We've got an opening with the big pool equipment group. They want a corded pool cleaning robot on tracks, sold under their own label for private pools up to 3 m deep. It should scrub floor, walls and waterline and take the dirt into its own filter. Plan on 10,000 a year. It's a mid-priced product and they reopen the price every year, so cost matters a lot. I'd like the bought parts in standard sizes, so that we can change supplier. Their dealers must be able to replace wearing parts without opening anything sealed.

It runs on the 24 V DC, 150 W poolside supply they already sell, with its two-core floating cable, 11 mm thick and 18 m long. The keys and stop button are on the supply. We need IP68, and sealed parts must pass a leak test at 0.34 bar. Expect chlorine and full sun. On the floor it should do at least 14 m a minute and pull at least 15 cubic metres an hour through the filter. The filter should hold 3 litres, up to 2 kg of wet dirt, and catch grit down to 0.2 mm. It has to stay on a tiled wall even with the filter full, and work its way along the waterline instead of cleaning one strip again and again.

The owner empties it without tools, and lifts it out full of water by its handle; count on 250 N there. Without cable it may weigh 11 kg at most, and it has to pack into a carton 530 x 600 x 300 mm inside, with the cable in a tray on top. From outside, a 12 mm test finger mustn't reach any moving part of the pump.

The designer's answer:

**What the pool and the owner ask**

Three loads size the structure. Lifted full of water, the handle carries 250 N, or 125 N a side. Set down again, the same 250 N stands on the rollers. At 3 m the water presses on every sealed part with 0.3 bar, and the leak test asks for 0.34 bar from inside.

The wall decides the rest. With floats in the handle and rollers I aim for about 5 N of weight in water, so the robot needs a steady push against the tiles.

**Pressing it to the wall**

A vertical propeller in the middle draws water through the floor and throws it out at the top. At an estimated 17 m³/h, 4.7 kg/s leaves the 81 mm throat at 0.92 m/s, which gives about 4 N. A skirt under the tub spreads the suction over 331 x 237 mm; an average of 150 Pa there adds 12 N.

One large filter with the pump beside it would be simpler. But 4 N acting 90 mm off centre would press one pair of rollers about 2 N harder than the other, where grip on a wall is scarce. So the pump stays central, with a basket before and behind it.

**Two motors for four rollers**

Tracks that run on the floor would leave the brushes needing a drive of their own. Here the brush rollers carry the robot, and each track only turns the two rollers of its side, 14 mm clear of the floor. A motor for each roller would also work, but it adds two wet shaft seals and 0.8 kg.

On the floor the rollers bear about 21 N. At a friction of 1 that takes 21 N x 50.5 mm = 1.1 N m in all, or 0.5 N m at each motor through the 18:20 pulleys. I allow 1 N m for bending fins and wet bushes. The 36 mm planetary motors are rated at 2.5 N m. At 55 rpm they give 55 x 0.9 x 0.317 m = 15.7 m a minute.

**Running gear that may flood**

The rollers turn on plain acetal bushes on fixed 10 mm axles of 316 stainless, so they need no seals. If the robot is set down on a kerb, and half of the 250 N stands on the middle of one axle, 426 mm between supports, that axle sees 13.3 N m and 136 MPa. An 8 mm axle would see 265 MPa, above the 205 MPa yield of annealed 316.

Each track is one TPU moulding with T10 teeth. At 3 N m it pulls 3 / 0.0287 = 105 N, or 1.9 MPa in its 28 x 2 mm band. Two idlers lead it round the drive pulley, so that six teeth mesh. They sit on eccentrics that take up 5 mm of slack. The pulley's spindle runs in an HDPE bush in the side frame, and a fork takes only torque from the motor. The track's pull therefore doesn't reach the shaft seal or gearbox.

**One dry box**

Both gear motors, the pump motor and the board share one box of glass-filled PP. Three separate housings would each need a lid seal and a cable entry. The box has three shaft seals, two O-rings, four sealing washers under the pump motor's screws, and one socket.

The pump motor loses about 20 W. Through a 3 mm plastic roof, over the motor's 60 mm face, that takes a difference of about 70 K. So the motor hangs from a 4 mm plate of 316 in the pump's stream, where the difference is about 2 K. One bore in the plate centres both motor and seal.

The bearing and seal seats for the drives are moulded with stock and then bored, since moulded seats would scatter too much for a press fit.

**Dirt in, water out**

Water rises through two 153 x 27 mm floor slots, lifts a rubber flap in each basket and leaves through woven PP mesh. Each basket holds about 1.9 litres. The top cover lands on a lip round the tub with 0.1 mm of gap, so that the pump draws nearly all its water through the baskets.

The cover is held by a twist ring that turns 60 degrees. Below its grille, hoops in the duct leave gaps of at most 11.4 mm at their narrowest. With the cover off, the 14 mm gap under the duct would let a finger in to the propeller, so 20 upright bars hang there, less than 11 mm apart.

**A handle that floats and steers**

Foam in the shoulders keeps the handle uppermost. It sits 4 degrees askew, so that the robot creeps sideways at the waterline. Each pivot bracket has a second threaded seat, which sets the handle on the other diagonal and reverses the creep. Rubber washers, squeezed by the knobs, hold its angle.

The frame is an ASA channel with a 3 mm wall, closed over the grip by a welded cap. Its weakest section is beside the grip, 88 mm from the middle, where the open channel is 18.5 mm deep. There 125 N x 99 mm = 12.4 N m gives roughly 25 MPa, against about 45 MPa for ASA. That needs a pull test.

**Making 10,000 a year**

That number pays for injection moulds. The side covers, side frames, shoulder shells and pivot brackets fit both sides when turned round, so one mould serves each pair. The top cover, side covers and handle, which see most sun, are ASA. The tub is ABS, and the bumper is PP, which must be ordered with a UV stabiliser, since plain PP turns brittle in the sun. Gear plates are stamped, and the pump plate is investment-cast and then machined. Foam rings and roller floats are sliced from tube, the handle's floats are moulded, and soft washers and meshes are die cut.

The bearings (6801), shaft seals (12 x 22 x 5 and 8 x 19 x 7), O-rings and screws are catalogue sizes. The pump motor isn't quite: its shaft steps down to two flats.

**Cable, assembly and service**

The cable enters through a notch in the side cover and a rubber grommet. A toothed clamp takes its pull to the tub wall before it reaches the sealed plug. The motor leads are long enough to be plugged in with the lid 70 mm below the box.

The motor unit is closed and leak-tested first, then screwed into the tub. Bumper, left side frame, axles with rollers, and right side frame follow. Then come tracks, side covers, baskets, handle and top cover. Four screws free a side cover, and with it track, idlers and bush. With a side frame removed the rollers slide off their axles, and a brush comes off its tube once an end cap is pulled. The sealed box stays shut throughout.

**Check against the brief**

- On tracks: they drive the rollers but don't touch the floor. The buyer must be asked whether that will do.
- Scrubbing: not shown. The brushes roll along with the robot and hardly slip, so a trial on soiled tiles must settle whether they need a gear of their own.
- Floor speed, 14 m/min: 15.7 with 24 V at the motors, but the drop along 18 m of cable isn't counted. The buyer must give the section of its cores; if it leaves less than about 49 rpm, the gear motors need a faster ratio.
- Flow, 15 m³/h: estimated at 17 with 24 V at the motor, and before the loss at the bars under the duct, which fill an eighth of the gap there. To be tested with them and the 18 m cable, and with the stronger suction that a wall asks for.
- Filter volume, 3 litres: met, 3.8.
- Wet dirt, 2 kg: 1 kg in each basket hangs on two latches when it is lifted out, to be tested.
- Grit of 0.2 mm: the 150 micron mesh holds it, but two 2 mm air vents in each basket lid let a little past. Missed strictly; the vents are there so that the air can get out. Wet mesh over them would hold air back up to 4 x 0.072 N/m / 0.15 mm = 1900 Pa, more than the 1500 Pa that 155 mm of water, a basket's height, can give. So a small float must shut each vent once the air is out, with a test that air leaves and grit doesn't.
- Staying on a wall: empty, 16 N against 5 N needs a friction of 0.31, to be tested. With 2 kg of sand, which weighs 12 N in water, it needs more than 1. Missed for sand; leaves weigh little in water. Suction under the skirt must rise until the push with full baskets exceeds 17 N divided by the foam rings' measured friction, which will cost flow or current. Clean baskets must still pass 15 m³/h, and the pump must manage with the 6.2 - 2 x 1.15 = 3.9 A at most that jammed drives leave it. The model below has neither this suction nor the floats in the vents yet; both must be made before release.
- Moving along the waterline: to be tested.
- Supply, 150 W: 4.2 A for the pump and 1 A for each drive make 149 W at rated load. With both drives jammed at their 1.15 A limit it would be 156 W, 6 W too much, and a jammed pump could take more until its 5 A fuse blew. So the controller, which reads all three currents, throttles the pump to keep the motors within 6.2 A together. With 0.02 A for the controller itself that is 6.22 x 24 = 149 W. This leaves only 0.03 A for measuring errors, so the 6.2 A limit must be lowered by the error in reading the three shunts.
- IP68 at 3 m and the 0.34 bar leak test: to be tested.
- Chlorine and sun: to be tested; the PP bumper, the acetal parts and the NBR shaft seals are the weak spots.
- Handle, 250 N: to be tested.
- Mass, 11 kg: met by estimate, 9.5.
- Carton, 530 x 600 x 300: met for the robot with the handle folded, about 478 x 530 x 264. Whether the cable with its floats fits in the 36 mm above it is to be tested.
- Test finger: met from outside. With the cover off the owner must switch off first, and the bars under the duct keep the finger out even if that is forgotten, at some cost in flow.
- Emptying without tools: met.
- Wearing parts without opening a seal: met for brushes, foam rings, tracks, bushes and filters. Shaft seals and the motors' carbon brushes wear too, and for those the closed motor unit is exchanged whole.
- Standard bought parts: met for bearings, seals, O-rings and screws. Missed for the pump motor's shaft and for the cable socket with its plug, which follow one maker's pattern. A catalogue shaft of plain steel would rust under the pump seal, so a second maker must be found for the motor with this stainless one, and a second make of socket and plug for the same hole.
- Cost: not costed. Moulds, parts and assembly must be priced for 10,000 a year before release, and the buyer asked for a target.

design.py (build123d, millimetres) builds the pieces and their assembly, and ends with product, the parts list, where each made piece names the folder of its shop programs. Its other words: bodies: what moves as one, the first standing still; joins: how the copies of a body hold; joints: a tree, each at 0 in the pose drawn; holds_by: the pair that keeps a setting, or hand, or load; stops: copies that meet at the end of a range; couples: gears, screws, belts and cables; rolls: how it runs on the floor; cables: drawn only; order: each copy with the way it comes from, and how far; show: about six seconds of the product at work; along: threaded on before the wire is fixed; yearly: how many are made in a year; spec: the ratings, loads, sizes and flows of such a product; drives: what moves each axis; tools: tool points with their payload. Part 1 of 4:

FILE: design.py
"""Corded wall-climbing pool cleaner: two lugged tracks turn four brush rollers, and a propeller draws water through two baskets.

x runs across, y along (the front is -y), z up from the pool floor. Pieces on a roller or drive axis, and the side cover,
are built with their z pointing outward across the robot, and their y up.
"""

import functools
import math

from build123d import *


WALL = 2.5
STRONG_WALL = 3
DRAFT = 0.6  # degrees, on bosses, ribs and bores
PILOT = {2.9: 2.3, 3.5: 2.8, 4.2: 3.4}  # moulded holes for thread-forming screws
CLEAR = {2.9: 3.2, 3: 3.4, 3.5: 3.9, 4: 4.5, 4.2: 4.6, 6: 6.4}
BOSS_D = 7.5
CORNER_R, ROOT_R = 1.6, 1  # inside, where two walls meet, and at the foot of a boss or rib
SHUT_OFF = 5  # degrees, where a mould shuts steel on steel
GATE_ROOM = 0.6  # over the stub that a gate leaves

# Rollers
AXLE_Y, AXLE_Z = 191, 52.5
AXLE_D, AXLE_END, AXLE_CHAMFER, RUN_PLAY = 10, 221, 1, 0.3
END_PLAY, SLIDE_PLAY = 0.8, 0.15  # of an axle between the side frames, and of a moulded seat on a shaft
CAP_R, CAP_FLANGE, CAP_NOSE, CAP_SPIGOT, HUB_D = 33.5, 4, 1.5, 14, 16
INNER_FLANGE, DISC_R, DISC_PLAY = 2.5, 32, 0.2
TUBE_R, TUBE_START, TUBE_LENGTH = 30, 5.7, 171
TUBE_KEY, NOTCH_W, NOTCH_DEPTH = 1, 6, 8
DOGS, DOG_R, DOG_D = 4, 19, 9
BRUSH_R, BRUSH_BASE, FINS, FIN_T = AXLE_Z, 2.5, 10, 1.5  # the fins stand past the climbing rings, and bend on the floor until those bear
TAB_PITCH, TAB_LENGTH, TAB_SLANT, SLIT_AT, SLIT_W = 19.5, 13, 40, 30, 1.5
FOAM_R, FOAM_T, FOAM_START, FOAM_W = 50.5, 10, 101, 59  # the start is measured along the tube
ROLLER_FLOAT_D, ROLLER_FLOAT_BORE, ROLLER_FLOAT_L = 56, 20, 72
BRUSH_GRIP, FOAM_GRIP = 0.6, 1  # how far each is stretched over what it sits on

# Tracks, T10 inside
PITCH, TRACK_TEETH, ROLLER_TEETH, DRIVE_TEETH = 10, 102, 20, 18
TRACK_X, TRACK_W, TRACK_BAND = 181.2, 28, 2
LUG_L, LUG_W, LUG_STEP, LUG_RIB, LUG_H = 23, 6.5, 1.5, 2.4, 3.5
TOOTH_H, TOOTH_ROOT, TOOTH_TIP = 2.5, 5.3, 3.5
ROLLER_R, DRIVE_R = (teeth * PITCH / (2 * math.pi) for teeth in (ROLLER_TEETH, DRIVE_TEETH))
DRIVE_Z = 113
IDLER_Y, IDLER_R, IDLER_LAND = 61.3, 20, 2  # the idlers clear the hump of the side cover at every setting of their eccentrics
IDLER_PITCH_R = IDLER_R + TRACK_BAND / 2
IDLER_Z = AXLE_Z + ROLLER_R + IDLER_PITCH_R
TRACK_IN, TRACK_OUT = TRACK_X - 0.4, TRACK_X + TRACK_W + 0.4  # flanges that guide it
PULLEY_END = 212.6
ECCENTRIC_D, THROW, THROW_ANGLE, POST_HEX = 18.5, 1.5, 30, 10  # the eccentrics stand in the middle of their range
IDLER_POST_Y, IDLER_POST_Z = IDLER_Y + THROW * math.cos(math.radians(THROW_ANGLE)), IDLER_Z - THROW * math.sin(math.radians(THROW_ANGLE))
SPINDLE_D, SPINDLE_END, BUSH_D, BUSH_L, BUSH_FLANGE, BUSH_KEY = 20.4, 164.3, 25.6, 30, 2, 4
BUSH_FACE, BUSH_FLANGE_D = TRACK_OUT - RUN_PLAY, BUSH_D + 5.5
ECCENTRIC_HEAD, ECCENTRIC_HEAD_D = TRACK_OUT + RUN_PLAY, ECCENTRIC_D + 5

# Side covers
SIDE_IN, SIDE_NOSE_IN, SIDE_OUT, SIDE_ROUND = 184, 213, 228, 9
NOSE_Y, NOSE_Z, NOSE_R = 192, 56, 29.5
LIP_Z, LIP_END, LIP_CORNER = 93, 204, 11
HUMP_Z, HUMP_R, HUMP_BLEND = 157, 115, 40
LOW_POSTS, IDLER_POSTS = [(s * 104, 49) for s in (-1, 1)], [(s * IDLER_POST_Y, IDLER_POST_Z) for s in (-1, 1)]
SIDE_POSTS = IDLER_POSTS + LOW_POSTS
POST_D, POST_BORE, POST_PILOT = 14, 9.4, 2
CABLE_D, CABLE_Z = 11, 158
GROMMET_HOLE, GROMMET_D, BARB = 15, 20, 0.7

# Side frames, which lie inside the loop of each track
TRAY_IN, TRAY_OUT, TRAY_Z, TRAY_H, RAMP_START, RAMP_END, ARM_IN = 175, 224.5, 54, 45, 125, 155, 214
TRAY_SCREWS, TRAY_SEAT, TRAY_BOSS_D = [(s * 117, TRAY_Z + up) for s in (-1, 1) for up in (-13.5, 13.5)], 183, 9.6
TRAY_SLOT, TRAY_PLAY = 1.8, 0.6  # the drive boss locates the frame; its four seats are slots, since the two mouldings shrink unlike
DRIVE_PILOT_D, DRIVE_PILOT_END = 34.2, 160

# Tub; rows: height, half length, corner radius
TUB_X, FLOOR_Z, RIM_Z, ARCH_Z, ARCH_Y = 175, 20, 170, 232, 150
TUB_ROWS = [(FLOOR_Z, 126, 14), (45, 128, 15), (68, 132, 18), (88, 145, 26), (106, 158, 36), (124, 163, 40), (170, 165, 40), (240, 167, 40)]
INLET_Y, INLET_L, INLET_W, INLET_LOW, INLET_TOP = 90, 153, 27, 11, 34
DRAIN_X, DRAIN_R, DRAIN_HOLE = 70, 24, 6
SKIRT_IN, SKIRT_GAP = 7.5, 20  # from the walls, and at each corner
RIM_CORNER, RIM_GAP = 38, 0.1

# Top cover; rows: x, half length, height above the rim
COVER_ROWS = [(0, 168, 76), (70, 168, 76), (128, 168, 75.5), (152, 166, 75), (166, 160, 73.5), (173.5, 152, 70.5), (177.5, 143, 66), (179.5, 133, 60), (180, 125, 53)]
SEAT_Z, SEAT_R, SEAT_BORE, VENT_X, ARROW_R = 237, 60, 47.6, 67, 78
LOCATOR_X, LOCATOR_Y, COVER_LEG_X = 100, 62, 54
RING_WASHER_D, RING_WASHER_BORE, RING_WASHER_T, RING_SQUEEZE = 111, 97, 4, 1.3
RING_Z = SEAT_Z + RING_WASHER_T - RING_SQUEEZE
RING_R, RING_H, RING_RIBS, GRILLE_HUB, GRILLE_HOOP, GRILLE_DEPTH = 55.5, 24, 60, 11, 34, 4.5
VANES, VANE_T, VANE_START, VANE_SWEEP = 14, 0.95, 5, -25  # they sweep clockwise from the hub, seen from above
SHORT_VANES = (2, 3, 9, 10)  # these end at the hoop
SLEEVE_R, SLEEVE_DROP, LOCK_TURN = 44, 23, 60
RING_LAND = RING_R + 1.2  # where its gate is cut off, between two ribs
LUG_Z, LOCK_LUG_W, LOCK_LUG_H, LOCK_SLOT_H, LOCK_RAMP = 226, 9, 4, 4.6, 2.2

# Bumper; rows round one quarter: inner x, y, outer x, y, height above and depth below the seam
BUMPER_Z, BUMPER_RISE, BUMPER_RISE_Y = 164, 20, 170
BUMPER_ROWS = [(0, 192, 0, 222, 19, 17), (27, 188.5, 27, 222, 21, 17), (55, 181, 55, 222, 24, 17), (95, 181, 95, 222, 24, 17), (130, 181, 137, 221.5, 24, 17), (153, 177, 177, 214, 24, 17),
               (171, 165, 208, 195.5, 24, 17), (181, 147, 227, 165, 23, 17), (184, 122, 232, 125, 22, 17), (184, 90, 232, 90, 21, 17), (184, 45, 232, 45, 19, 17), (184, 0, 232, 0, 18, 17)]
BUMPER_BOSSES = [(0, s * 207.5, 16) for s in (-1, 1)] + [(i * x, j * y, deep) for x, y, deep in ((95, 201, 21), (208, 86, 17.5)) for i in (-1, 1) for j in (-1, 1)]  # x, y, depth of the hole
BUMPER_SCREWS = [(x, y) for x, y, _ in BUMPER_BOSSES]
BUMPER_VENTS = [(i * x, j * y) for x, y in ((75, 195), (190, 160), (208, 60)) for i in (-1, 1) for j in (-1, 1)]
BUMPER_CROWNS, BUMPER_DRAINS = [(s * 208, 0) for s in (-1, 1)], [(i * 60, j * 201.5) for i in (-1, 1) for j in (-1, 1)]
BUMPER_LAND = 221.6  # half length over the narrow flats where the gates are cut off
PIN_Y, PIN_X, PIN_D, PIN_L = 110, 174, 6, 30

# Handle, from its pivot; rows along one shoulder and leg: inner x, z, seam x, z, outer x, z, half depth
PIVOT_Z, HANDLE_YAW, HANDLE_LEAN = 216, -4, -5.5
HANDLE_ROWS = [(88, 211.5, 88, 230, 88, 257, 31), (108, 210, 110, 234.5, 110, 268, 31.2), (128, 208, 136, 238.5, 136, 273, 31.5), (148, 204.5, 165, 241, 166, 275, 32),
               (166, 198.5, 192, 240, 197, 272.5, 32), (177, 192, 208, 238, 217, 266.5, 31.5), (183, 185.5, 215, 234, 227.5, 253, 31), (188, 178, 217, 223, 230, 230, 30),
               (194, 162, 217, 190, 230, 192, 27.5), (198, 135, 217, 143, 229.5, 143, 24), (200, 105, 217, 105, 228, 105, 20.5), (199, 78, 215, 76, 225, 73, 18),
               (193, 55, 207, 52, 218.5, 47, 16), (186.5, 38, 197, 36, 209, 30, 15), (186, 19, 193, 19, 198, 13, 13.5)]
SHELL_NOSE = [(58, 230, 58, 241, 23), (73, 230, 73, 249, 29)]  # seam, outer and half depth where the shell runs out over the grip
GRIP_ROWS = [(0, 213, 30), (44, 213, 30), (66, 212.6, 30.2), (88, 211.5, 31.2)]  # x, underside, and half depth before the waist is cut
GRIP_SEAM, GRIP_TOP, NOSE_TIP_X = 234, 243.5, 65
WAIST_X, WAIST_Y, WAIST_LOW, WAIST_FLARE, WAIST_CHAMFER = 44, 15.5, 222, 26, 37  # its flats reach from the lower chamfers up to the seam; flare and chamfer in degrees
NOTCH_X, NOTCH_Z = HANDLE_ROWS[0][2:4]  # the lowest corner of a shell's nose
SEAM_GAP, PAD_PROUD = 0.2, 4.5
SHOULDER_LAND, STRIP_LAND = 31.65, 18.6  # half widths over the narrow flats where the gates are cut off
DIAGONAL = Vector(1, 0, 1).normalized()  # the shells come off, and their screws go in, this way
SHELL_SCREWS, SHELL_PILOT = [((100, 211), 69.5), ((194, 163), 26.5), ((199.5, 85), 17)], 16.8  # where each enters the frame, and how deep its seat lies
TIP_SCREW_Z, TIP_SEAT_X, TIP_JOINT_X, TIP_PILOT = 31, 186.8, 191, 10.5
STRIP_TOP, STRIP_TOP_R, STRIP_LOW, STRIP_LOW_R, STRIP_SINK = 236, 19, 79, 7.5, 1.2
EYE_X, EYE_T, EYE_R, EYE_BORE = 184, 6.4, 13, 10.2
BRACKET_X, BRACKET_EAR, BRACKET_SCREW_Y, BRACKET_H = 175.5, 2.8, 41, 18
BLOCK_L, BLOCK_H, BLOCK_T, PIVOT_SEAT_D, INSERT_FLANGE = 62, 22, 5.5, 18, 15
INSERT_D, INSERT_L, INSERT_HEAD, INSERT_TAPER, INSERT_GRIP = 8.6, 6, 1, 4.5, 0.08  # M6
KNOB_D, KNOB_L, KNOB_FLUTES, KNOB_FLOOR, KNOB_HEX, KNOB_BORE = 22, 28, 10, 4.5, 9.92, 11.8
PIVOT_BOLT_L, SPACER_D, SPACER_L, PIVOT_WASHER_D, PIVOT_WASHER_T = 20, 10, 8, 18, 1.6
FRICTION_D, FRICTION_BORE, FRICTION_T = PIVOT_SEAT_D, 10.2, 2
BRACKET_FACE, KNOB_X = EYE_X + EYE_T - SPACER_L, EYE_X + EYE_T + PIVOT_WASHER_T

# Motor unit
BOX_X, BOX_Y, BOX_Z, SHOULDER_Z, TURRET_X, TURRET_Z, BOX_DRAFT = 156, 39, 72, 145, 72, 180, 0.75
FLANGE_X, FLANGE_Y, FLANGE_T = 167, 52, 3.5
LID_RIBS = [k * 49 for k in range(-3, 4)]
LID_SIDE_SCREWS, LID_END_SCREWS = [(x, s * (BOX_Y + 8)) for x in LID_RIBS for s in (-1, 1)], [(i * (BOX_X + 7), j * 22) for i in (-1, 1) for j in (-1, 1)]
LID_SCREWS = LID_SIDE_SCREWS + LID_END_SCREWS
BOX_FEET = [(i * 130, j * 59) for i in (-1, 1) for j in (-1, 1)]
GASKET_D, GROOVE_DEPTH, GROOVE_W = 3, 2.3, 3.9
LID_TOP = BOX_Z - GROOVE_DEPTH
PLATE_T, GEAR_FACE_X, GEAR_PCD, GEAR_SPIGOT = 2, 132, 28, 22
PLATE_PAD_D, PLATE_PAD_T, PLATE_PAD_SQUEEZE = 10, 3, 0.7
MOTOR_SHAFT_D, MOTOR_SHAFT_L, MOTOR_FLAT = 8, 20, 3
OUTPUT_X, OUTPUT_COLLAR, OUTPUT_D, OUTPUT_TIP, OUTPUT_END = GEAR_FACE_X + 8, 14, 12, 10, 170.2
SOCKET_DEPTH, SOCKET_DRILL, SOCKET_DRILLED, SOCKET_SHIFT, SOCKET_PLAY, SOCKET_MOUTH = 12.6, 7, 16, 0.5, 0.06, 9
CROSS_PIN_X, CROSS_PIN_D, CROSS_PIN_L, CROSS_PIN_BORE = 167.2, 3, 20, 2.98
FORK_ROOT = CROSS_PIN_X + CROSS_PIN_D
BEARING_X, BEARING_D, BEARING_W = 153.7, 21, 5  # a 6801
SEAT_GRIP = 0.05  # the seats of bearing and drive seal are bored so much under size, since the plastic gives, and grows more than steel
DRIVE_SEAL_X, DRIVE_SEAL_D, DRIVE_SEAL_W, PUMP_SEAL_D, PUMP_SEAL_W, SEAL_GRIP = BEARING_X + BEARING_W, 22, 5, 19, 7, 0.1
DRIVE_BOSS_D, DRIVE_BOSS_END = 28.2, DRIVE_SEAL_X + DRIVE_SEAL_W + 0.2
PUMP_MOTOR_D, PUMP_MOTOR_L, PUMP_PCD = 60, 86, 38
PUMP_PLATE_L, PUMP_PLATE_W, PUMP_PLATE_T, SEAL_WASHER_T = 84, 75, 4, 1
PUMP_RING_BORE, PUMP_RING_D, PUMP_GROOVE_DEPTH, PUMP_GROOVE_W = 65, 2.5, 1.9, 3.5
PUMP_PLATE_X, PUMP_GROOVE_R = 34, (PUMP_RING_BORE + PUMP_RING_D) / 2
PUMP_PLATE_HOLES = [(i * PUMP_PLATE_X, j * 27) for i in (-1, 1) for j in (-1, 1)]
PROP_Z, PROP_H, PROP_R, PROP_HUB, PROP_LEAD, PROP_SEAT, PROP_FLAT, BLADES, BLADE_ARC = 197, 19, 39, 6.5, 28, 7, 2.5, 3, 96
PROP_SHOULDER, PROP_PLAY = 2.5, 0.04
DUCT_Z, DUCT_R, DUCT_FLANGE_L, DUCT_FLANGE_W = 198, 40.5, 114, 56
DUCT_SCREWS = [(i * 51, j * 22) for i in (-1, 1) for j in (-1, 1)]
GUARD_Z, GUARD_HOOPS, GUARD_SPOKES = 223, (6.5, 17.5, 29), 4
GUARD_BARS, GUARD_BAR_L = 20, 10
JACK_Z, JACK_THREAD, JACK_KEY, JACK_BACK, CABLE_PLUG_END = 160, 20, 9, 12, 54
CLAMP_X, CLAMP_SPAN, CLAMP_H, CLAMP_BITE = 158, 32, 7, 1
ANCHOR_Y, ANCHOR_Z, ANCHOR_H = 26, 153, 11
SUPPLY_PLUG_R = 12
BOARD_X, BOARD_Z, BOARD_L, BOARD_W, BOARD_T = 83, 78, 94, 62, 1.6
SACHET_L, SACHET_W, SACHET_T, SACHET_R, SACHET_GRIP = 55, 35, 6, 2.5, 0.2
BOARD_HOLES = [(i * 42, j * 26) for i in (-1, 1) for j in (-1, 1)]
VH, XH = (3.96, 1.14, 1.7, 16.5), (2.5, 0.64, 1, 9.8)  # JST connectors: pitch, post, hole, and height when plugged
LEAD_D = {VH: 1.8, XH: 1.5}
SOCKETS = {"supply": (-26, 24, VH, 2), "pump": (-26, -24, VH, 3), "left drive": (9, -24, XH, 2), "right drive": (29, -24, XH, 3)}  # place on the board, kind and poles

# Filters
BASKET_L, BASKET_W, BASKET_H, BASKET_WALL, BASKET_DRAFT = 220, 62, 155, 2, 1.2
CHIMNEY_H, FLAP_L, FLAP_W, FLAP_T, FLAP_HOLE = 24, 160, 36, 1.5, 4
FLAP_STEMS = [(x, -12) for x in (-60, 0, 60)]
WINDOW_W, WINDOW_H, WINDOW_BAR, WINDOW_Z = 42, 58, 5, 85
MESH_L, MESH_H, MESH_T = 194, 132, 0.5
GRIP_FIN_H, HOLD_DOWN_X, LID_PLUG, LID_PLAY = 24, 30, 5, 0.1
LID_SKIRT, LID_SKIRT_L, LID_SKIRT_T, LID_SKIRT_PLAY = 8, 202, 2, 0.2
CATCH, CATCH_DROP, LATCH_W, LATCH_L, LATCH_T = 1, 12, 16, 20, 1.8
BASKET_GATE_Y = BASKET_W / 2 - 7
MESH_CORNER, FLAP_CORNER = 3, 6

UP, DOWN, ACROSS = Vector(0, 0, 1), Vector(0, 0, -1), Vector(1, 0, 0)
BASE = (Align.CENTER, Align.CENTER, Align.MIN)
HANG = (Align.CENTER, Align.CENTER, Align.MAX)


def slope(angle=DRAFT):
    return math.tan(math.radians(angle))


def polar(r, angle):
    return r * math.cos(math.radians(angle)), r * math.sin(math.radians(angle))


def peg(at, way, d, length, draft=DRAFT):
    """A round boss or core pin: d across where it starts, and narrower along its way."""
    if not draft:
        return Solid.make_cylinder(d / 2, length, Plane(at, z_dir=way))
    return Solid.make_cone(d / 2, d / 2 - length * slope(draft), length, Plane(at, z_dir=way))


def rim(length, width, r):
    """A rectangle with round corners, about the origin."""
    face = Face.make_rect(length, width)
    return (face.fillet_2d(r, face.vertices()) if r else face).outer_wire()


def pad(at, way, length, width, r, height, draft=DRAFT, along=ACROSS):
    """A drafted block, rib or pocket: length by width where it starts, and narrower along its way."""
    plane, less = Plane(at, x_dir=along, z_dir=way), height * slope(draft)
    return Solid.make_loft([plane * rim(length, width, r), plane.offset(height) * rim(length - 2 * less, width - 2 * less, r and r - less)], ruled=True)


def oblong(at, way, d, slide, height, draft=DRAFT):
    """A peg that is drawn out along x by slide: a slot, or the boss round one."""
    plane = Plane(at, x_dir=ACROSS, z_dir=way)
    def outline(r):
        arcs = [Edge.make_three_point_arc((s * slide / 2, -s * r), (s * (slide / 2 + r), 0), (s * slide / 2, s * r)) for s in (1, -1)]
        return Wire([arcs[0], Edge.make_line(arcs[0] @ 1, arcs[1] @ 0), arcs[1], Edge.make_line(arcs[1] @ 1, arcs[0] @ 0)])
    return Solid.make_loft([plane.offset(z) * outline(d / 2 - z * slope(draft)) for z in (0, height)], ruled=True)


def rounded_end(solid, end, r):
    """A solid with the rim of its lowest (end 0) or highest face (end -1) rounded."""
    return solid.fillet(r, solid.faces().sort_by(Axis.Z)[end].edges())


def rings_at(part, z, least):
    """The round edges of a part at a height, from a radius up."""
    return [edge for edge in part.edges().filter_by(GeomType.CIRCLE) if edge.is_closed and abs(edge.arc_center.Z - z) < 0.01 and edge.radius >= least]


def turned(*outline):
    """The solid that an outline of (radius, z) sweeps about z."""
    return Solid.revolve(Face(Wire.make_polygon([(r, 0, z) for r, z in outline])), 360, Axis.Z)


def drilled(d, depth):
    """A blind hole along z, as deep as that to the point of its drill."""
    return turned((0, 0), (d / 2, 0), (d / 2, depth - 0.3 * d), (0, depth))


def flow(rows, count):
    """Rows at even steps, on curves that pass through the given ones and never overshoot them."""
    steps = [math.dist(a, b) for a, b in zip(rows, rows[1:])]
    rates = [[(v - u) / h for u, v in zip(a, b)] for a, b, h in zip(rows, rows[1:], steps)]
    slopes = [rates[0], *([2 * p * q / (p + q) if p * q > 0 else 0 for p, q in zip(a, b)] for a, b in zip(rates, rates[1:])), rates[-1]]
    out = []
    for i in range(count):
        s, k = i * sum(steps) / (count - 1), 0
        while k < len(steps) - 1 and s > steps[k]:
            s, k = s - steps[k], k + 1
        t, h = s / steps[k], steps[k]
        out.append([(1 + 2 * t) * (1 - t) ** 2 * a + t * (1 - t) ** 2 * h * p + t * t * (3 - 2 * t) * b + t * t * (t - 1) * h * q for a, b, p, q in zip(rows[k], rows[k + 1], slopes[k], slopes[k + 1])])
    return out


def arch(foot, across, up, half, rise, shape, sink=0):
    """Points of an arch over foot, from one spring to the other. shape: how full its flank and its crown are, and how far the flank leans in; sink carries it on below the foot."""
    flank, crown, lean = shape
    half, rise, foot = half + sink * lean, rise + sink, Vector(foot) - Vector(up) * sink
    poles = [(half, 0), (half - lean * flank * rise, flank * rise), (crown * half, rise), (0, rise)]
    side = [[sum(math.comb(3, i) * t**i * (1 - t) ** (3 - i) * p[c] for i, p in enumerate(poles)) for c in (0, 1)] for t in (k / 16 for k in range(17))]
    return [foot + Vector(across) * a + Vector(up) * b for a, b in side + [(-a, b) for a, b in side[-2::-1]]]


def closed(points):
    return Wire([Edge.make_spline(points), Edge.make_line(points[-1], points[0])])


def vault(arches):
    """The solid under a smooth skin through a row of arches."""
    skin = Face.make_surface_from_array_of_points(arches, tol=0.05, min_deg=3, max_deg=3)
    edge_at = lambda point: min(skin.edges(), key=lambda edge: edge.distance_to(point))
    middle = arches[len(arches) // 2]
    floor = Face.make_surface_from_curves(edge_at(middle[0]), Edge(edge_at(middle[-1]).wrapped.Reversed()))
    ends = [edge_at(points[len(points) // 2]) for points in (arches[0], arches[-1])]
    solid = Solid(Shell([skin, floor, *(Face(Wire([edge, Edge.make_line(edge @ 1, edge @ 0)])) for edge in ends)]))
    return solid.fix()


def barbed_stem(hole, wall):
    """A rubber stem from z = 0 that snaps through a hole in a wall, as (radius, z)."""
    r = hole / 2
    return [(r - 0.05, 0), (r - 0.05, wall), (r + BARB, wall), (r + BARB, wall + 0.6), (r - 1, wall + 4)]


def prism(outline, way):
    """The solid that a closed outline of points sweeps along a vector."""
    return Solid.extrude(Face(Wire.make_polygon(outline)), Vector(way))


def hex_peg(at, way, flats, length):
    """A drafted hexagon, with its flats toward x."""
    plane = Plane(at, x_dir=ACROSS, z_dir=way)
    corners = lambda size: Wire.make_polygon([polar(size / math.sqrt(3), 30 + 60 * k) for k in range(6)])
    return Solid.make_loft([plane * corners(flats), plane.offset(length) * corners(flats - 2 * length * slope())], ruled=True)


def trimmed(boss, body, way):
    """A boss without the end that stands out of a body that way."""
    return boss.cut(max(boss.cut(body).solids(), key=lambda end: end.center().dot(way)))


def past_lands(half):
    """What lies before and behind a half width."""
    return [pad((0, s * half, 0), (0, s, 0), 600, 600, 0, 5, 0) for s in (-1, 1)]


def both_sides(shape):
    return [shape, shape.rotate(Axis.Z, 180)]


# ---------------------------------------------------------------- body

def rim_face(x, inset=0):
    """The section of what lies under the line where the cover meets the tub: level at front and rear, arched at the sides."""
    curve = Edge.make_spline(arch((x, 0, RIM_Z), (0, 1, 0), UP, ARCH_Y - inset, ARCH_Z - RIM_Z - inset, (0.55, 0.48, 0.8))[::2])
    below = Wire.make_polygon([curve @ 1, (x, -300, RIM_Z), (x, -300, -100), (x, 300, -100), (x, 300, RIM_Z), curve @ 0], close=False)
    return Face(Wire([curve, *below.edges()]))


@functools.cache
def side_arch(inset=0):
    return Solid.extrude(rim_face(-300, inset), ACROSS * 600)


@functools.cache
def cover_body(inset=0):
    """The dome of the top cover, or the room that lies inset below its skin."""
    rows = []
    for k, (x, half, rise) in enumerate(COVER_ROWS):
        a, b = COVER_ROWS[max(k - 1, 0)], COVER_ROWS[min(k + 1, len(COVER_ROWS) - 1)]
        fall = math.atan2(a[2] - b[2], b[0] - a[0])
        rows.append((x - inset * math.sin(fall), half - 1.1 * inset * math.cos(fall), rise - inset * math.cos(fall)))
    rows = flow([(-x, half, rise) for x, half, rise in rows[:0:-1]] + rows, 121)
    return vault([arch((x, 0, RIM_Z), (0, 1, 0), UP, half, rise, (0.7, 0.73, 0.35), 2 + inset) for x, half, rise in rows])


@functools.cache
def make_top_cover():
    hold_z = FLOOR_Z + STRONG_WALL + BASKET_H + BASKET_WALL + GRIP_FIN_H + 0.5
    with BuildPart() as cover:
        add(cover_body())
        add(cover_body(WALL), mode=Mode.SUBTRACT)
        # Over the pivot brackets the tub has no lip, and these ribs land on its wall
        lands = [pad((TUB_X - STRONG_WALL / 2, 0, PIVOT_Z), UP, 1.2, 2 * LOCATOR_Y, 0, 35, -0.5), *(pad((TUB_X, j * LOCATOR_Y, PIVOT_Z), UP, 8, 1.2, 0, 35, -0.5) for j in (-1, 1))]
        add([copy for land in lands for copy in both_sides((land & cover_body(WALL / 2)).solid())])
        add(side_arch(), mode=Mode.SUBTRACT)
        # Ribs that hold the baskets down on a wall
        ribs = [pad((i * HOLD_DOWN_X, j * INLET_Y, hold_z), UP, 1.2, 24, 0, 40, -0.5) for i in (-1, 1) for j in (-1, 1)]
        # Ribs that locate the cover between the sides of the tub
        ribs += [pad((i * (TUB_X - STRONG_WALL - 5.4), j * LOCATOR_Y, PIVOT_Z + 3), UP, 10, 1.2, 0, 30, -0.5) for i in (-1, 1) for j in (-1, 1)]
        seat = peg((0, 0, SEAT_Z - WALL), UP, 2 * (SEAT_R + WALL), 12, -3)
        add([trimmed(piece, cover_body(WALL / 2), UP) for piece in (*ribs, seat)])
        add(peg((0, 0, SEAT_Z), UP, 2 * SEAT_R, 11, -8), mode=Mode.SUBTRACT)
        # Two legs on the flange of the duct carry the suction
        foot = DUCT_Z + STRONG_WALL + 0.2
        add([pad((s * COVER_LEG_X, 0, foot), UP, length, width, 0, SEAT_Z - WALL - foot, -DRAFT) for s in (-1, 1) for length, width in ((8, 1.4), (1.4, 14))])
        add(peg((0, 0, SEAT_Z - 5), UP, 2 * SEAT_BORE, 6, -1), mode=Mode.SUBTRACT)
        # Two slots in the crown let the air out, and mark where the ring locks
        add([pad((s * VENT_X, 0, SEAT_Z), UP, 2.2, 5.5, 1, 12, 0) for s in (-1, 1)], mode=Mode.SUBTRACT)
        # Arrows for the ring
        half = [polar(ARROW_R + out, 90 + turn) for out, turn in (*((2.2, 4 * k) for k in range(6)), (5, 20), (0, 27), (-5, 20), *((-2.2, 4 * k) for k in range(5, -1, -1)))]
        arrow = prism([(x, y, SEAT_Z) for x, y in half + [(-x, y) for x, y in half[-2:0:-1]]], UP * 12)
        add(both_sides((arrow - cover_body(0.4)).solid()), mode=Mode.SUBTRACT)
    return cover.part


def tub_x(z):
    return TUB_X - (PIVOT_Z - z) * slope()


@functools.cache
def tub_body(inset=0):
    """The tub before its rim is cut, or the room that lies inset behind its skin."""
    rows = flow(TUB_ROWS, 23)
    sections = []
    for k, (z, half, r) in enumerate(rows):
        a, b = rows[max(k - 1, 0)], rows[min(k + 1, len(rows) - 1)]
        thick = inset * math.hypot(1, (b[1] - a[1]) / (b[0] - a[0]))
        z += inset * {0: 1, len(rows) - 1: 1}.get(k, 0)
        sections.append(Pos(0, 0, z) * rim(2 * (tub_x(z) - inset), 2 * (half - thick), r - inset))
    return rounded_end(Solid.make_loft(sections), 0, CORNER_R + STRONG_WALL - inset)


def seam_z(y):
    """Height of the bumper's seam, which rises over the side covers."""
    return BUMPER_Z + BUMPER_RISE * math.cos(math.pi / 2 * min(abs(y) / BUMPER_RISE_Y, 1)) ** 2


def tub_side_holes():
    """Holes in the right wall of the tub; the left wall has the same, but for the cable's."""
    start = TUB_X - 8
    return [
        *[peg((TRAY_SEAT + 1, y, z), -ACROSS, PILOT[4.2], TRAY_SEAT + 4 - start, 0) for y, z in TRAY_SCREWS],
        *[peg((PIN_X, s * PIN_Y, seam_z(PIN_Y)), ACROSS, PIN_D + SLIDE_PLAY, 20, 0) for s in (-1, 1)],
        *[peg((start, s * BRACKET_SCREW_Y, PIVOT_Z), ACROSS, CLEAR[4], 20, 0) for s in (-1, 1)],
        peg((start, 0, DRIVE_Z), ACROSS, DRIVE_PILOT_D + RUN_PLAY, 20, 0),
    ]


def tub_cable_holes():
    """For the grommet, and for the screws of the clamp bracket."""
    return [peg((TUB_X - 8, 0, CABLE_Z), ACROSS, GROMMET_HOLE, 20, 0), *(peg((TUB_X - 8, s * ANCHOR_Y, ANCHOR_Z), ACROSS, CLEAR[3.5], 20, 0) for s in (-1, 1))]


def cover_gate_notches():
    """They clear the gate under the cover's rim, whichever way round it lies"""
    return both_sides(pad((0, COVER_ROWS[0][1], RIM_Z), DOWN, 14, 4.6, 1, GATE_ROOM + RIM_GAP, SHUT_OFF))


def tub_lip():
    """The lip round the rim, on which the cover lands and shuts the pump's suction off from the pool. It is broken off where the pivot brackets slide down past it."""
    half_x, half_y = COVER_ROWS[-1][0], COVER_ROWS[0][1] + 0.5
    under = Solid.extrude(rim_face(TUB_X - 40).translate((0, 0, -STRONG_WALL - 2.5)), (50, 0, 3))
    with BuildPart() as lip:
        add(pad((0, 0, RIM_Z - 2.2), UP, 2 * half_x, 2 * half_y, RIM_CORNER, ARCH_Z - RIM_Z + 5, 0))
        add([tub_body(STRONG_WALL / 2), *both_sides(under), pad((0, 0, RIM_Z), UP, 2 * half_x + 2, 2 * (BRACKET_SCREW_Y + 9), 0, 70, 0)], mode=Mode.SUBTRACT)
    return lip.part


def make_grommet():
    with BuildPart() as grommet:
        with BuildSketch(Plane.XZ):
            stem, bore = barbed_stem(GROMMET_HOLE, STRONG_WALL), CABLE_D / 2 + 0.1
            Polygon((bore, 0), (bore + 1, -WALL), (GROMMET_D / 2 - 0.5, -WALL), (GROMMET_D / 2, 0), *stem, (bore + 0.2, stem[-1][1]), align=None)
        revolve(axis=Axis.Z)
    return grommet.part


@functools.cache
def make_tub():
    floor = FLOOR_Z + STRONG_WALL
    with BuildPart() as tub:
        add(tub_body())
        add(tub_lip())
        add(tub_body(STRONG_WALL), mode=Mode.SUBTRACT)
        add(side_arch(RIM_GAP), mode=Mode.INTERSECT)
        # Bosses for the side frames, next to the front and rear walls, and for the bumper pins and pivot brackets
        bosses = [(peg((TRAY_SEAT, y, z), -ACROSS, TRAY_BOSS_D, 18, -DRAFT) - tub_body(STRONG_WALL / 2)).solid() for y, z in TRAY_SCREWS]
        bosses += [peg((TUB_X - 2, s * PIN_Y, seam_z(PIN_Y)), ACROSS, 12, 10) for s in (-1, 1)]
        bosses.append(pad((TRAY_IN, 0, TRAY_Z + TRAY_H / 2 - 2), -ACROSS, 2 * RAMP_START - 24, 2.2, 0, 2.5, -3, (0, 1, 0)))  # the frame leans on this
        bosses.append(pad((BRACKET_X, 0, PIVOT_Z), -ACROSS, 2 * BRACKET_SCREW_Y + 14, BRACKET_H - 2, 7, 2, -3, (0, 1, 0)))
        add([copy for boss in bosses for copy in both_sides(boss)])
        # Tabs on the rim that locate the cover
        y = TUB_ROWS[-2][1] - STRONG_WALL
        tab = [Pos(0, y + out, RIM_Z + z) * rim(length, width, 0) for out, z, length, width in ((1.45, -1, 30, 2.5), (0.9, 4.5, 29, 1.2))]
        add([copy for x in (-LOCATOR_X, LOCATOR_X) for copy in both_sides(Solid.make_loft(tab, ruled=True).translate((x, 0, 0)))])
        # Inlets: a nozzle below the floor and a collar above it
        for y in (-INLET_Y, INLET_Y):
            add(pad((0, y, FLOOR_Z + 1), DOWN, INLET_L + 2 * WALL, INLET_W + 2 * WALL, 6.5, FLOOR_Z + 1 - INLET_LOW, 1))
            add(pad((0, y, floor - 1), UP, INLET_L + 2 * WALL, INLET_W + 2 * WALL, 6.5, INLET_TOP - floor + 1, 1))
            add([pad((0, y, FLOOR_Z + STRONG_WALL / 2), way, INLET_L, INLET_W, 4, 20, -1) for way in (UP, DOWN)], mode=Mode.SUBTRACT)
        # A skirt, open at the corners, spreads the suction over the whole floor: 12 N besides the 4 N of the jet
        half_x, half_y = tub_x(FLOOR_Z) - SKIRT_IN, TUB_ROWS[0][1] - SKIRT_IN
        strips = [((0, half_y), 2 * (half_x - SKIRT_GAP), 2.2), ((half_x, 0), 2.2, 2 * (half_y - SKIRT_GAP))]
        add([copy for at, length, width in strips for copy in both_sides(pad((*at, FLOOR_Z), DOWN, length, width, 0.8, FLOOR_Z - INLET_LOW, 1))])
        underside = tub.faces().filter_by(Plane.XY).filter_by_position(Axis.Z, FLOOR_Z - 0.1, FLOOR_Z + 0.1)[0]
        fillet([edge for wire in underside.inner_wires() for edge in wire.edges()], ROOT_R)
        # Dimples clear the gate under each basket
        add([peg((0, i * INLET_Y + j * BASKET_GATE_Y, floor), DOWN, 9, GATE_ROOM, 45) for i in (-1, 1) for j in (-1, 1)] + cover_gate_notches(), mode=Mode.SUBTRACT)
        # Hollow posts for the motor unit
        add([peg((x, y, BOX_Z), DOWN, 11, BOX_Z - floor + 1, -2) for x, y in BOX_FEET])
        fillet([edge for edge in tub.edges(Select.LAST) if abs(edge.bounding_box().max.Z - floor) < 0.01], CORNER_R)
        add([peg((x, y, BOX_Z - 11), DOWN, 6.5, BOX_Z, -2) for x, y in BOX_FEET], mode=Mode.SUBTRACT)
        add([peg((x, y, BOX_Z), DOWN, PILOT[4.2], 12, 0) for x, y in BOX_FEET], mode=Mode.SUBTRACT)
        # Drain ports round the stems of the flaps
        with BuildSketch(Plane.XY.offset(FLOOR_Z)):
            with Locations((-DRAIN_X, 0), (DRAIN_X, 0)):
                Circle(DRAIN_HOLE / 2)
                with PolarLocations(DRAIN_R - 9.5, 6):
                    Circle(5.5)
        extrude(amount=STRONG_WALL, mode=Mode.SUBTRACT)
        add([copy for hole in tub_side_holes() for copy in both_sides(hole)], mode=Mode.SUBTRACT)
        add(tub_cable_holes(), mode=Mode.SUBTRACT)
    return tub.part


@functools.cache
def under_seam(lift=0):
    """All that lies below the bumper's seam."""
    line = Edge.make_spline([(-300, y, seam_z(y) + lift) for y in range(-280, 281, 10)])
    below = Wire.make_polygon([line @ 1, (-300, 280, 0), (-300, -280, 0), line @ 0], close=False)
    return Solid.extrude(Face(Wire([line, *below.edges()])), ACROSS * 600)


@functools.cache
def bumper_body(side, inset=0):
    """Two lofts, left and right, of the bumper's upper (side 1) or lower half, or of the room inset behind its skin."""
    rows = flow([*BUMPER_ROWS, *[(a, -b, c, -d, e, f) for a, b, c, d, e, f in BUMPER_ROWS[-2::-1]]], 141)
    sections = []
    for xi, yi, xo, yo, high, deep in rows:
        span, foot = Vector(xo - xi, yo - yi), ((xi + xo) / 2, (yi + yo) / 2, seam_z((yi + yo) / 2))
        rise = (high if side > 0 else deep) - inset
        sections.append(arch(foot, span.normalized(), UP * side, span.length / 2 - inset, rise, (0.62, 0.6, 0.08), 3 + inset))
    return both_sides(vault(sections))


def bumper_half(side):
    """A half of the bumper with its screw bosses and its cradles for the pins, not yet drilled."""
    way = UP * side
    bosses = [peg((x, y, seam_z(y)), way, BOSS_D if side > 0 else 11.5, 30, -DRAFT) for x, y in BUMPER_SCREWS]
    pin_z = seam_z(PIN_Y)
    cradles = [pad((i * x, j * PIN_Y, pin_z + side * SEAM_GAP), way, 1.6, 14, 0, 30, -DRAFT) for x in (PIN_X + PIN_L - 5, PIN_X + PIN_L + 1.2) for i in (-1, 1) for j in (-1, 1)]
    with BuildPart() as half:
        add(bumper_body(side))
        add(bumper_body(side, WALL), mode=Mode.SUBTRACT)
        add(under_seam(side * SEAM_GAP / 2), mode=Mode.SUBTRACT if side > 0 else Mode.INTERSECT)
        add(past_lands(BUMPER_LAND), mode=Mode.SUBTRACT)
        add([solid for body in bumper_body(side, WALL / 2) for solid in body.intersect(Compound(bosses + cradles)).solids()])
        add([peg((i * PIN_X, j * PIN_Y, pin_z), ACROSS * i, PIN_D + SLIDE_PLAY, PIN_L + 0.1, 0) for i in (-1, 1) for j in (-1, 1)], mode=Mode.SUBTRACT)
    return half.part


@functools.cache
def make_bumper_top():
    with BuildPart() as top:
        add(bumper_half(1))
        add([peg((x, y, seam_z(y)), UP, PILOT[3.5], deep, 0) for x, y, deep in BUMPER_BOSSES], mode=Mode.SUBTRACT)
        add([peg((x, y, seam_z(y)), UP, 3, 30, 0.6) for x, y in BUMPER_VENTS], mode=Mode.SUBTRACT)
        # The last air leaves at the two highest points, under the knobs
        add([peg((x, y, seam_z(y)), UP, 3.4, 30, 0.6) for x, y in BUMPER_CROWNS], mode=Mode.SUBTRACT)
    return top.part


@functools.cache
def make_bumper_bottom():
    with BuildPart() as bottom:
        add(bumper_half(-1))
        add([peg((x, y, seam_z(y) - WALL), DOWN, 7.4, 30, -DRAFT) for x, y in BUMPER_SCREWS], mode=Mode.SUBTRACT)
        add([peg((x, y, seam_z(y)), DOWN, CLEAR[3.5], 4, 0) for x, y in BUMPER_SCREWS], mode=Mode.SUBTRACT)
        # It floods and drains at its lowest points
        add([peg((x, y, seam_z(y)), DOWN, 5.4, 30, 0.6) for x, y in BUMPER_DRAINS], mode=Mode.SUBTRACT)
    return bottom.part


def hump_body(inset=0):
    """The upper part of a side cover, with its lips and hump, or the room inset behind its skin."""
    with BuildPart() as hump:
        with BuildSketch(Plane.XY.offset(SIDE_IN - inset)) as outline:
            with Locations((0, HUMP_Z - HUMP_R)):
                Circle(HUMP_R - inset)
            Rectangle(500, 2 * (NOSE_Z + 10), mode=Mode.SUBTRACT)
            with Locations((0, NOSE_Z - 20)):
                Rectangle(500, LIP_Z - inset - NOSE_Z + 20, align=(Align.CENTER, Align.MIN))
            fillet([v for v in outline.vertices() if abs(v.X) < HUMP_R and abs(v.Y - LIP_Z + inset) < 0.01], HUMP_BLEND + inset)
        extrude(amount=SIDE_OUT - SIDE_IN, taper=1)
        fillet([e for e in hump.edges().group_by(Axis.Z)[-1] if e.center().Y > LIP_Z - 10], SIDE_ROUND - inset)
    return hump.part


def nose_body(inset=0):
    """The shallow lower part of a side cover, round at both ends, or the room inset behind its skin."""
    with BuildPart() as nose:
        with BuildSketch(Plane.XY.offset(SIDE_NOSE_IN - inset)):
            with Locations((0, NOSE_Z)):
                SlotCenterToCenter(2 * NOSE_Y, 2 * (NOSE_R - inset))
        extrude(amount=SIDE_OUT - SIDE_NOSE_IN, taper=1.5)
        fillet(nose.edges().group_by(Axis.Z)[-1], SIDE_ROUND - 2 - inset)
    return nose.part


def lip_zone(inset=0):
    """Where the deep lip of a side cover stands, which ends in a round corner above each roller, or the room inset behind its end walls."""
    half = [(LIP_END - 1.5, SIDE_IN - 0.5), (LIP_END, SIDE_NOSE_IN), (LIP_END - 0.3, SIDE_OUT + 2)]
    if inset:
        half = [(LIP_END + 5, SIDE_IN - 4), (LIP_END + 5, SIDE_NOSE_IN), (LIP_END - inset, SIDE_NOSE_IN), (LIP_END - inset - 0.3, SIDE_OUT + 2)]
    outline = Face(Wire.make_polygon([(x, NOSE_Z + 15 - inset, z) for x, z in half + [(-x, z) for x, z in half[::-1]]]))
    if not inset:
        outline = outline.fillet_2d(LIP_CORNER, outline.vertices().group_by(Axis.Z)[0])
    return Solid.extrude(outline, (0, 120, 0))


def cable_groove(grow=0):
    return peg((0, CABLE_Z, SIDE_OUT + 1), DOWN, CABLE_D + 2 + 2 * grow, 50, 1)

@functools.cache
def make_side_cover():
    inner = SIDE_OUT - WALL
    with BuildPart() as cover:
        add(hump_body() & lip_zone())
        add(nose_body())
        add(cable_groove(), mode=Mode.SUBTRACT)
        add((hump_body(WALL) & lip_zone(WALL)) - cable_groove(WALL), mode=Mode.SUBTRACT)
        add(nose_body(WALL), mode=Mode.SUBTRACT)
        # Screw wells, which stand on the posts of the side frame; the lower two go over theirs as pilots
        add([peg((x, y, SIDE_NOSE_IN), UP, POST_D, inner - SIDE_NOSE_IN, -1) for x, y in SIDE_POSTS])
        add([peg((x, y, SIDE_NOSE_IN), DOWN, POST_D, POST_PILOT) for x, y in LOW_POSTS])
        add([peg((x, y, SIDE_NOSE_IN), DOWN, POST_BORE + SLIDE_PLAY, POST_PILOT, -8) for x, y in LOW_POSTS], mode=Mode.SUBTRACT)
        add([peg((x, y, SIDE_NOSE_IN + WALL), UP, POST_BORE, 15, -1) for x, y in SIDE_POSTS], mode=Mode.SUBTRACT)
        add([peg((x, y, SIDE_NOSE_IN), UP, CLEAR[4.2], WALL, 0) for x, y in SIDE_POSTS], mode=Mode.SUBTRACT)
        # A ring keeps the drive pulley in
        add(peg((0, DRIVE_Z, SIDE_NOSE_IN), UP, SPINDLE_D, inner - SIDE_NOSE_IN, -DRAFT))
        add(peg((0, DRIVE_Z, SIDE_NOSE_IN), UP, SPINDLE_D - 2.8, inner - SIDE_NOSE_IN), mode=Mode.SUBTRACT)
        fillet([edge for edge in rings_at(cover, inner, POST_D / 2) if edge.radius < POST_D / 2 + 1], ROOT_R)
    return cover.part


def past_tray_floor(lift=0):
    """What lies outward of the floor of a side frame, which ramps out round the roller pulleys; lift goes into the floor."""
    back = lift * math.tan(math.atan2(ARM_IN - TRAY_IN, RAMP_END - RAMP_START) / 2)
    half = [(RAMP_START - back, TRAY_IN + lift), (RAMP_END - back, ARM_IN + lift), (300, ARM_IN + lift), (300, 300)]
    return prism([(x, -50, z) for x, z in half + [(-x, z) for x, z in half[::-1]]], (0, 300, 0))


def side_frame_bores():
    """What the frame's inner face holds: seats for the tub's bosses, the axles and the motor box, and the cores of the posts."""
    box = DRIVE_BOSS_D + SLIDE_PLAY + 2 * (DRIVE_BOSS_END - DRIVE_PILOT_END) * slope(1)
    return [
        *[oblong((x, y, TRAY_SEAT), DOWN, TRAY_BOSS_D + TRAY_PLAY, TRAY_SLOT, 10, -DRAFT) + oblong((x, y, TRAY_IN), UP, TRAY_BOSS_D + 2, TRAY_SLOT, 1, 45) for x, y in TRAY_SCREWS],
        *[peg((x, AXLE_Z, AXLE_END + END_PLAY), DOWN, AXLE_D + SLIDE_PLAY, 12, -DRAFT) + peg((x, AXLE_Z, SIDE_NOSE_IN), UP, AXLE_D + 2, 1, 45) for x in (-AXLE_Y, AXLE_Y)],
        peg((0, DRIVE_Z, DRIVE_PILOT_END), UP, box, TRAY_IN - DRIVE_PILOT_END, 1) + peg((0, DRIVE_Z, DRIVE_PILOT_END), UP, box + 1.6, 1, 45),
        *[peg((x, y, TRAY_IN), UP, 5, SIDE_NOSE_IN - TRAY_IN - 15) for x, y in SIDE_POSTS],
    ]


@functools.cache
def make_side_frame():
    """Carries the axles, idlers and drive pulley of one side, so that the track is fitted and tensioned with the cover off."""
    floor, depth, length, top = TRAY_IN + STRONG_WALL, TRAY_OUT - TRAY_IN, 2 * AXLE_Y + TRAY_H, BUSH_FACE - BUSH_FLANGE
    with BuildPart() as frame:
        add(pad((0, TRAY_Z, TRAY_IN), UP, length, TRAY_H, TRAY_H / 2 - 0.5, depth))
        add(past_tray_floor(), mode=Mode.INTERSECT)
        with BuildSketch(Plane.XY.offset(TRAY_IN)) as hump:
            half = [(100, TRAY_Z), (IDLER_POST_Y + 15, IDLER_POST_Z + 12), (22, DRIVE_Z + 23)]
            Polygon(*half, *[(-x, y) for x, y in half[::-1]], align=None)
            fillet([v for v in hump.vertices() if v.Y > IDLER_POST_Z], 15)
        extrude(amount=STRONG_WALL)
        room = (pad((0, TRAY_Z, TRAY_IN), UP, length - 6.6, TRAY_H - 6.6, TRAY_H / 2 - 3.8, depth, -DRAFT) & past_tray_floor(STRONG_WALL)).solid()
        feet = [edge for edge in room.edges() if edge.length > 10 and abs((edge @ 0 - edge @ 1).X) > 5 and edge.center().Z < TRAY_OUT - 1]
        add(room.fillet(CORNER_R, feet), mode=Mode.SUBTRACT)
        add([pad((s * x, TRAY_Z, floor), UP, 2.2, TRAY_H - 3, 0, 28) for x in (35, LOW_POSTS[1][0]) for s in (-1, 1)])  # cross ribs
        add([oblong((x, y, floor), UP, TRAY_BOSS_D + TRAY_PLAY + 2 * WALL, TRAY_SLOT, TRAY_SEAT + WALL - floor) for x, y in TRAY_SCREWS])
        for x in (-AXLE_Y, AXLE_Y):  # sockets, ribbed to the walls; the roller pulleys run against their faces
            add([peg((x, AXLE_Z, ARM_IN), way, HUB_D, height, 1) for way, height in ((UP, TRAY_OUT - ARM_IN), (DOWN, ARM_IN - SIDE_NOSE_IN))])
            add(pad((x, TRAY_Z, ARM_IN + 1), UP, 2.2, TRAY_H - 4, 0, TRAY_OUT - ARM_IN - 2))
        add([peg((x, y, SIDE_NOSE_IN), DOWN, POST_BORE, SIDE_NOSE_IN - floor, -DRAFT) for x, y in LOW_POSTS])
        add([peg((x, y, floor), UP, 27, TRACK_IN - RUN_PLAY - floor, 45) for x, y in IDLER_POSTS])
        add([hex_peg((x, y, TRACK_IN - RUN_PLAY), UP, POST_HEX, SIDE_NOSE_IN - TRACK_IN + RUN_PLAY) for x, y in IDLER_POSTS])
        # The boss of the drive pulley reaches through the tub and over the boss of the motor box, which keeps both shafts in line
        add([peg((0, DRIVE_Z, floor), UP, BUSH_D + 6, top - floor), peg((0, DRIVE_Z, TRAY_IN), DOWN, DRIVE_PILOT_D, TRAY_IN - DRIVE_PILOT_END)])
        fillet(rings_at(frame, floor, BUSH_D / 2 + 2), CORNER_R)
        fillet(rings_at(frame, TRAY_IN, BUSH_D / 2 + 2), ROOT_R - 0.2)
        fillet([edge for edge in frame.edges().filter_by(Axis.X) if edge.length > 100 and abs(edge.center().Z - floor) < 0.01 and edge.center().Y > TRAY_Z + TRAY_H / 2 - 1], CORNER_R)
        add([peg((0, DRIVE_Z, top), DOWN, BUSH_D + SLIDE_PLAY, top - TRAY_IN), pad((0, DRIVE_Z + BUSH_D / 2, top), DOWN, BUSH_KEY + RUN_PLAY, 10, 0, 8.5)], mode=Mode.SUBTRACT)
        add(side_frame_bores(), mode=Mode.SUBTRACT)
        add([oblong((x, y, TRAY_SEAT), UP, 4.2 + TRAY_PLAY, TRAY_SLOT, WALL, 0) for x, y in TRAY_SCREWS], mode=Mode.SUBTRACT)
        add([peg((x, y, SIDE_NOSE_IN), DOWN, PILOT[4.2], 12.5, 0) for x, y in SIDE_POSTS], mode=Mode.SUBTRACT)
    return frame.part


def lock_slots():
    """The two bayonet slots in the ring's sleeve, without their mouths. A ramp in each draws the ring down on to its washer."""
    low, r, mouth = LUG_Z - RING_Z, RING_R + 40, polar(SLEEVE_R, -LOCK_TURN / 2)[1]
    ends = [Vector(polar(far, s * LOCK_TURN / 2)) + Vector(polar(LOCK_LUG_W / 2 + 0.05, s * (LOCK_TURN / 2 + 90))) for s, far in ((-1, 30), (-1, r), (1, r), (1, 30))]
    ramp = prism([(32, mouth, low - LOCK_RAMP), (32, 0, low), (32, 0, low + 1), (32, mouth, low + 1)], ACROSS * 40)
    return both_sides(prism([p + UP * low for p in ends], UP * LOCK_SLOT_H) + ramp)


def grille_dish(lift=0):
    """The dished underside of the grille, as (radius, z) from the hub out."""
    return [(0, 8.5 + lift), (GRILLE_HUB, 8.5 + lift), (23, 9.3 + lift), (GRILLE_HOOP, 11.8 + lift), (SLEEVE_R, 16.8 + lift)]


@functools.cache
def make_twist_ring():
    skirt, hollow, throat = RING_H - 5.5, RING_H - 5.5, grille_dish()[-1]
    with BuildPart() as ring:
        with BuildSketch(Plane.XZ):
            with BuildLine():
                Polyline((SLEEVE_R + 2, RING_H - 1), throat, (SLEEVE_R + 0.4, -SLEEVE_DROP), (SLEEVE_R + 2.8, -SLEEVE_DROP), (SLEEVE_R + 3.3, hollow))
                ThreePointArc((SLEEVE_R + 3.3, hollow), (SLEEVE_R + 5.65, hollow + 2.2), (RING_R - 3.5, hollow))
                Polyline((RING_R - 3.5, hollow), (RING_R - 2.8, 0), (RING_R, 0), (RING_R - 0.8, skirt), (RING_R - 2.2, skirt + 0.5))
                ThreePointArc((RING_R - 2.2, skirt + 0.5), (RING_R - 5.2, RING_H - 0.8), (SLEEVE_R + 2, RING_H - 1))
            make_face()
        revolve(axis=Axis.Z)
        with PolarLocations(RING_R - 0.5, RING_RIBS, 180 / RING_RIBS):
            Cone(1.7, 1.2, skirt - 0.5, align=BASE)
        add(pad((0, RING_R, 0), UP, 4, 2 * (RING_LAND - RING_R), 0, 2.8, 0))
        # Grille: thin curved vanes, a hoop and a hub, dished toward the middle
        line = Edge.make_three_point_arc(polar(GRILLE_HUB - 2, 0), polar(28, VANE_SWEEP / 2), polar(SLEEVE_R + 2.5, VANE_SWEEP))
        vane = Solid.make_loft([Pos(0, 0, z) * Wire(line.offset_2d(t / 2).edges()) for z, t in ((5, VANE_T + 0.4), (RING_H, VANE_T))], ruled=True)
        short = (vane & peg((0, 0, 0), UP, 2 * GRILLE_HOOP + 0.4, RING_H + 1, 0)).solid()
        grille = Part(children=[]) + [(short if k in SHORT_VANES else vane).rotate(Axis.Z, VANE_START + k * 360 / VANES) for k in range(VANES)]
        grille += turned((GRILLE_HOOP - 0.7, 5), (GRILLE_HOOP + 0.7, 5), (GRILLE_HOOP + 0.45, RING_H), (GRILLE_HOOP - 0.45, RING_H))
        grille += peg((0, 0, 5), UP, 2 * GRILLE_HUB, RING_H, 2)
        add(grille & turned(*grille_dish()[:-1], (throat[0] + 2, throat[1] + 1), (throat[0] + 2, throat[1] + 1 + GRILLE_DEPTH), *grille_dish(GRILLE_DEPTH)[-2::-1]))
        add(peg((0, 0, 6), UP, 2 * (GRILLE_HUB - WALL), 4.5, 2), mode=Mode.SUBTRACT)
        # Bayonet
        add(lock_slots(), mode=Mode.SUBTRACT)
        mouth = pad((SLEEVE_R + 1.5, 0, LUG_Z - RING_Z + 0.1), DOWN, 10, LOCK_LUG_W + 0.2, 0, 10, -3).rotate(Axis.Z, -LOCK_TURN / 2)
        add(both_sides(mouth), mode=Mode.SUBTRACT)
    return ring.part


def make_ring_washer():
    """EPDM sponge, squeezed by a third."""
    with BuildPart() as washer:
        with BuildSketch():
            Circle(RING_WASHER_D / 2)
            Circle(RING_WASHER_BORE / 2, mode=Mode.SUBTRACT)
        extrude(amount=RING_WASHER_T)
    return washer.part


# ---------------------------------------------------------------- handle

FRAME_SHAPE, SHELL_SHAPE, GRIP_SHAPE = (0.7, 0.7, 0.08), (0.8, 0.8, 0.15), (0.8, 0.8, 0.08)


def channel(rows, inset, shape):
    """A loft of arches that spring from just behind the seam. Rows: seam x, z, crown x, z, half depth."""
    sections = []
    for k, (sx, sz, cx, cz, half) in enumerate(rows):
        a, b = rows[max(k - 1, 0)], rows[min(k + 1, len(rows) - 1)]
        up, run = Vector(cx - sx, 0, cz - sz), Vector(b[2] - a[2], 0, b[3] - a[3]).normalized()
        rise = up.length - inset / max(up.normalized().cross(run).length, 0.6)
        sections.append(arch((sx, 0, sz), (0, 1, 0), up.normalized(), half - inset, rise, shape, 1.5 + inset / 3))
    return vault(sections)


@functools.cache
def frame_rows(rim_z):
    """The rows of the right half of the frame, with the rim of the grip at that height."""
    rows = [(x, rim_z, x, low, half) for x, low, half in GRIP_ROWS] + [(sx, sz, ix, iz, half) for ix, iz, sx, sz, _, _, half in HANDLE_ROWS[1:]]
    return flow([(-6, rim_z, -6, *GRIP_ROWS[0][1:]), *rows], 130)


@functools.cache
def past_seam(gap=0):
    """What lies outward of the seam between the frame and the right shell."""
    seam = [Vector(x, -60, z) for x, z, *_ in frame_rows(NOTCH_Z)]
    seam += [seam[-1] + DOWN * 5 * k for k in range(1, 4)]
    line = Edge.make_spline([p + (b - a).normalized().cross(Vector(0, 1, 0)) * gap for a, p, b in zip(seam[:1] + seam, seam, seam[1:] + seam[-1:])])
    a, b = line @ 0, line @ 1
    around = Wire.make_polygon([b, (b.X, -60, -300), (600, -60, -300), (600, -60, 600), (a.X, -60, 600), a], close=False)
    return Solid.extrude(Face(Wire([line, *around.edges()])), (0, 120, 0))


def past_rim(gap=0):
    """What lies outward of the frame's rim, which runs level along the grip, down the nose of the shell, and on along its seam."""
    run = (NOTCH_X - NOSE_TIP_X) / (GRIP_TOP - NOTCH_Z)
    under = [(-50, GRIP_SEAM), (NOTCH_X - run * (GRIP_SEAM - NOTCH_Z), GRIP_SEAM), (NOTCH_X + run * 10, NOTCH_Z - 10), (-50, NOTCH_Z - 10)]
    return past_seam(gap) - prism([(x, -70, z + gap) for x, z in under], (0, 140, 0))


def waist(inset=0):
    """The two faceted scoops that narrow the grip for the hand: a flat between two chamfers, flared at both ends. With inset they reach that much deeper."""
    def section(x):
        y, low, back = WAIST_Y - 1.1 * inset + (abs(x) - WAIST_X) * slope(WAIST_FLARE), WAIST_LOW + inset / 3, 12 * slope(WAIST_CHAMFER)
        foot = y - (GRIP_SEAM - low) * slope(3)
        return Wire.make_polygon([(x, a, z) for a, z in ((foot - back, low - 12), (foot, low), (y, GRIP_SEAM), (y - back, GRIP_SEAM + 12), (60, GRIP_SEAM + 12), (60, low - 12))])
    return both_sides(Solid.make_loft([section(x) for x in (-105, -WAIST_X, WAIST_X, 105)], ruled=True))


@functools.cache
def frame_body(inset=0):
    """The right half of the black frame, or the channel inset behind its skin."""
    rows = frame_rows(GRIP_SEAM)
    return channel(rows[:-1] if inset else rows, inset, FRAME_SHAPE).cut(*waist(inset)).solid()


@functools.cache
def shell_body(inset=0):
    """The blue shell of the right shoulder, or the room inset behind its skin; a negative inset lies outside it."""
    rows = flow(SHELL_NOSE + [row[2:] for row in HANDLE_ROWS], 120)
    return channel(rows if inset else rows[1:-1], inset, SHELL_SHAPE)


@functools.cache
def grip_body(inset=0):
    """The top of the grip, or the room inset behind its skin."""
    rows = [(x, half) for x, _, half in GRIP_ROWS]
    rows = flow([(-x, half) for x, half in rows[:0:-1]] + rows, 61)
    return channel([(x, GRIP_SEAM, x, GRIP_TOP, half) for x, half in rows], inset, GRIP_SHAPE).cut(*waist(inset)).solid()


def past_nose(gap=0):
    """What lies outward of the slanting joint between grip and shell."""
    notch, run = Vector(NOTCH_X, -60, NOTCH_Z + gap), Vector(NOSE_TIP_X - NOTCH_X, 0, GRIP_TOP - NOTCH_Z)
    low, high = notch - run, notch + run * 2
    return prism([low, high, (high.X, -60, 550), (550, -60, 550), (550, -60, -250), (low.X, -60, -250)], (0, 120, 0))
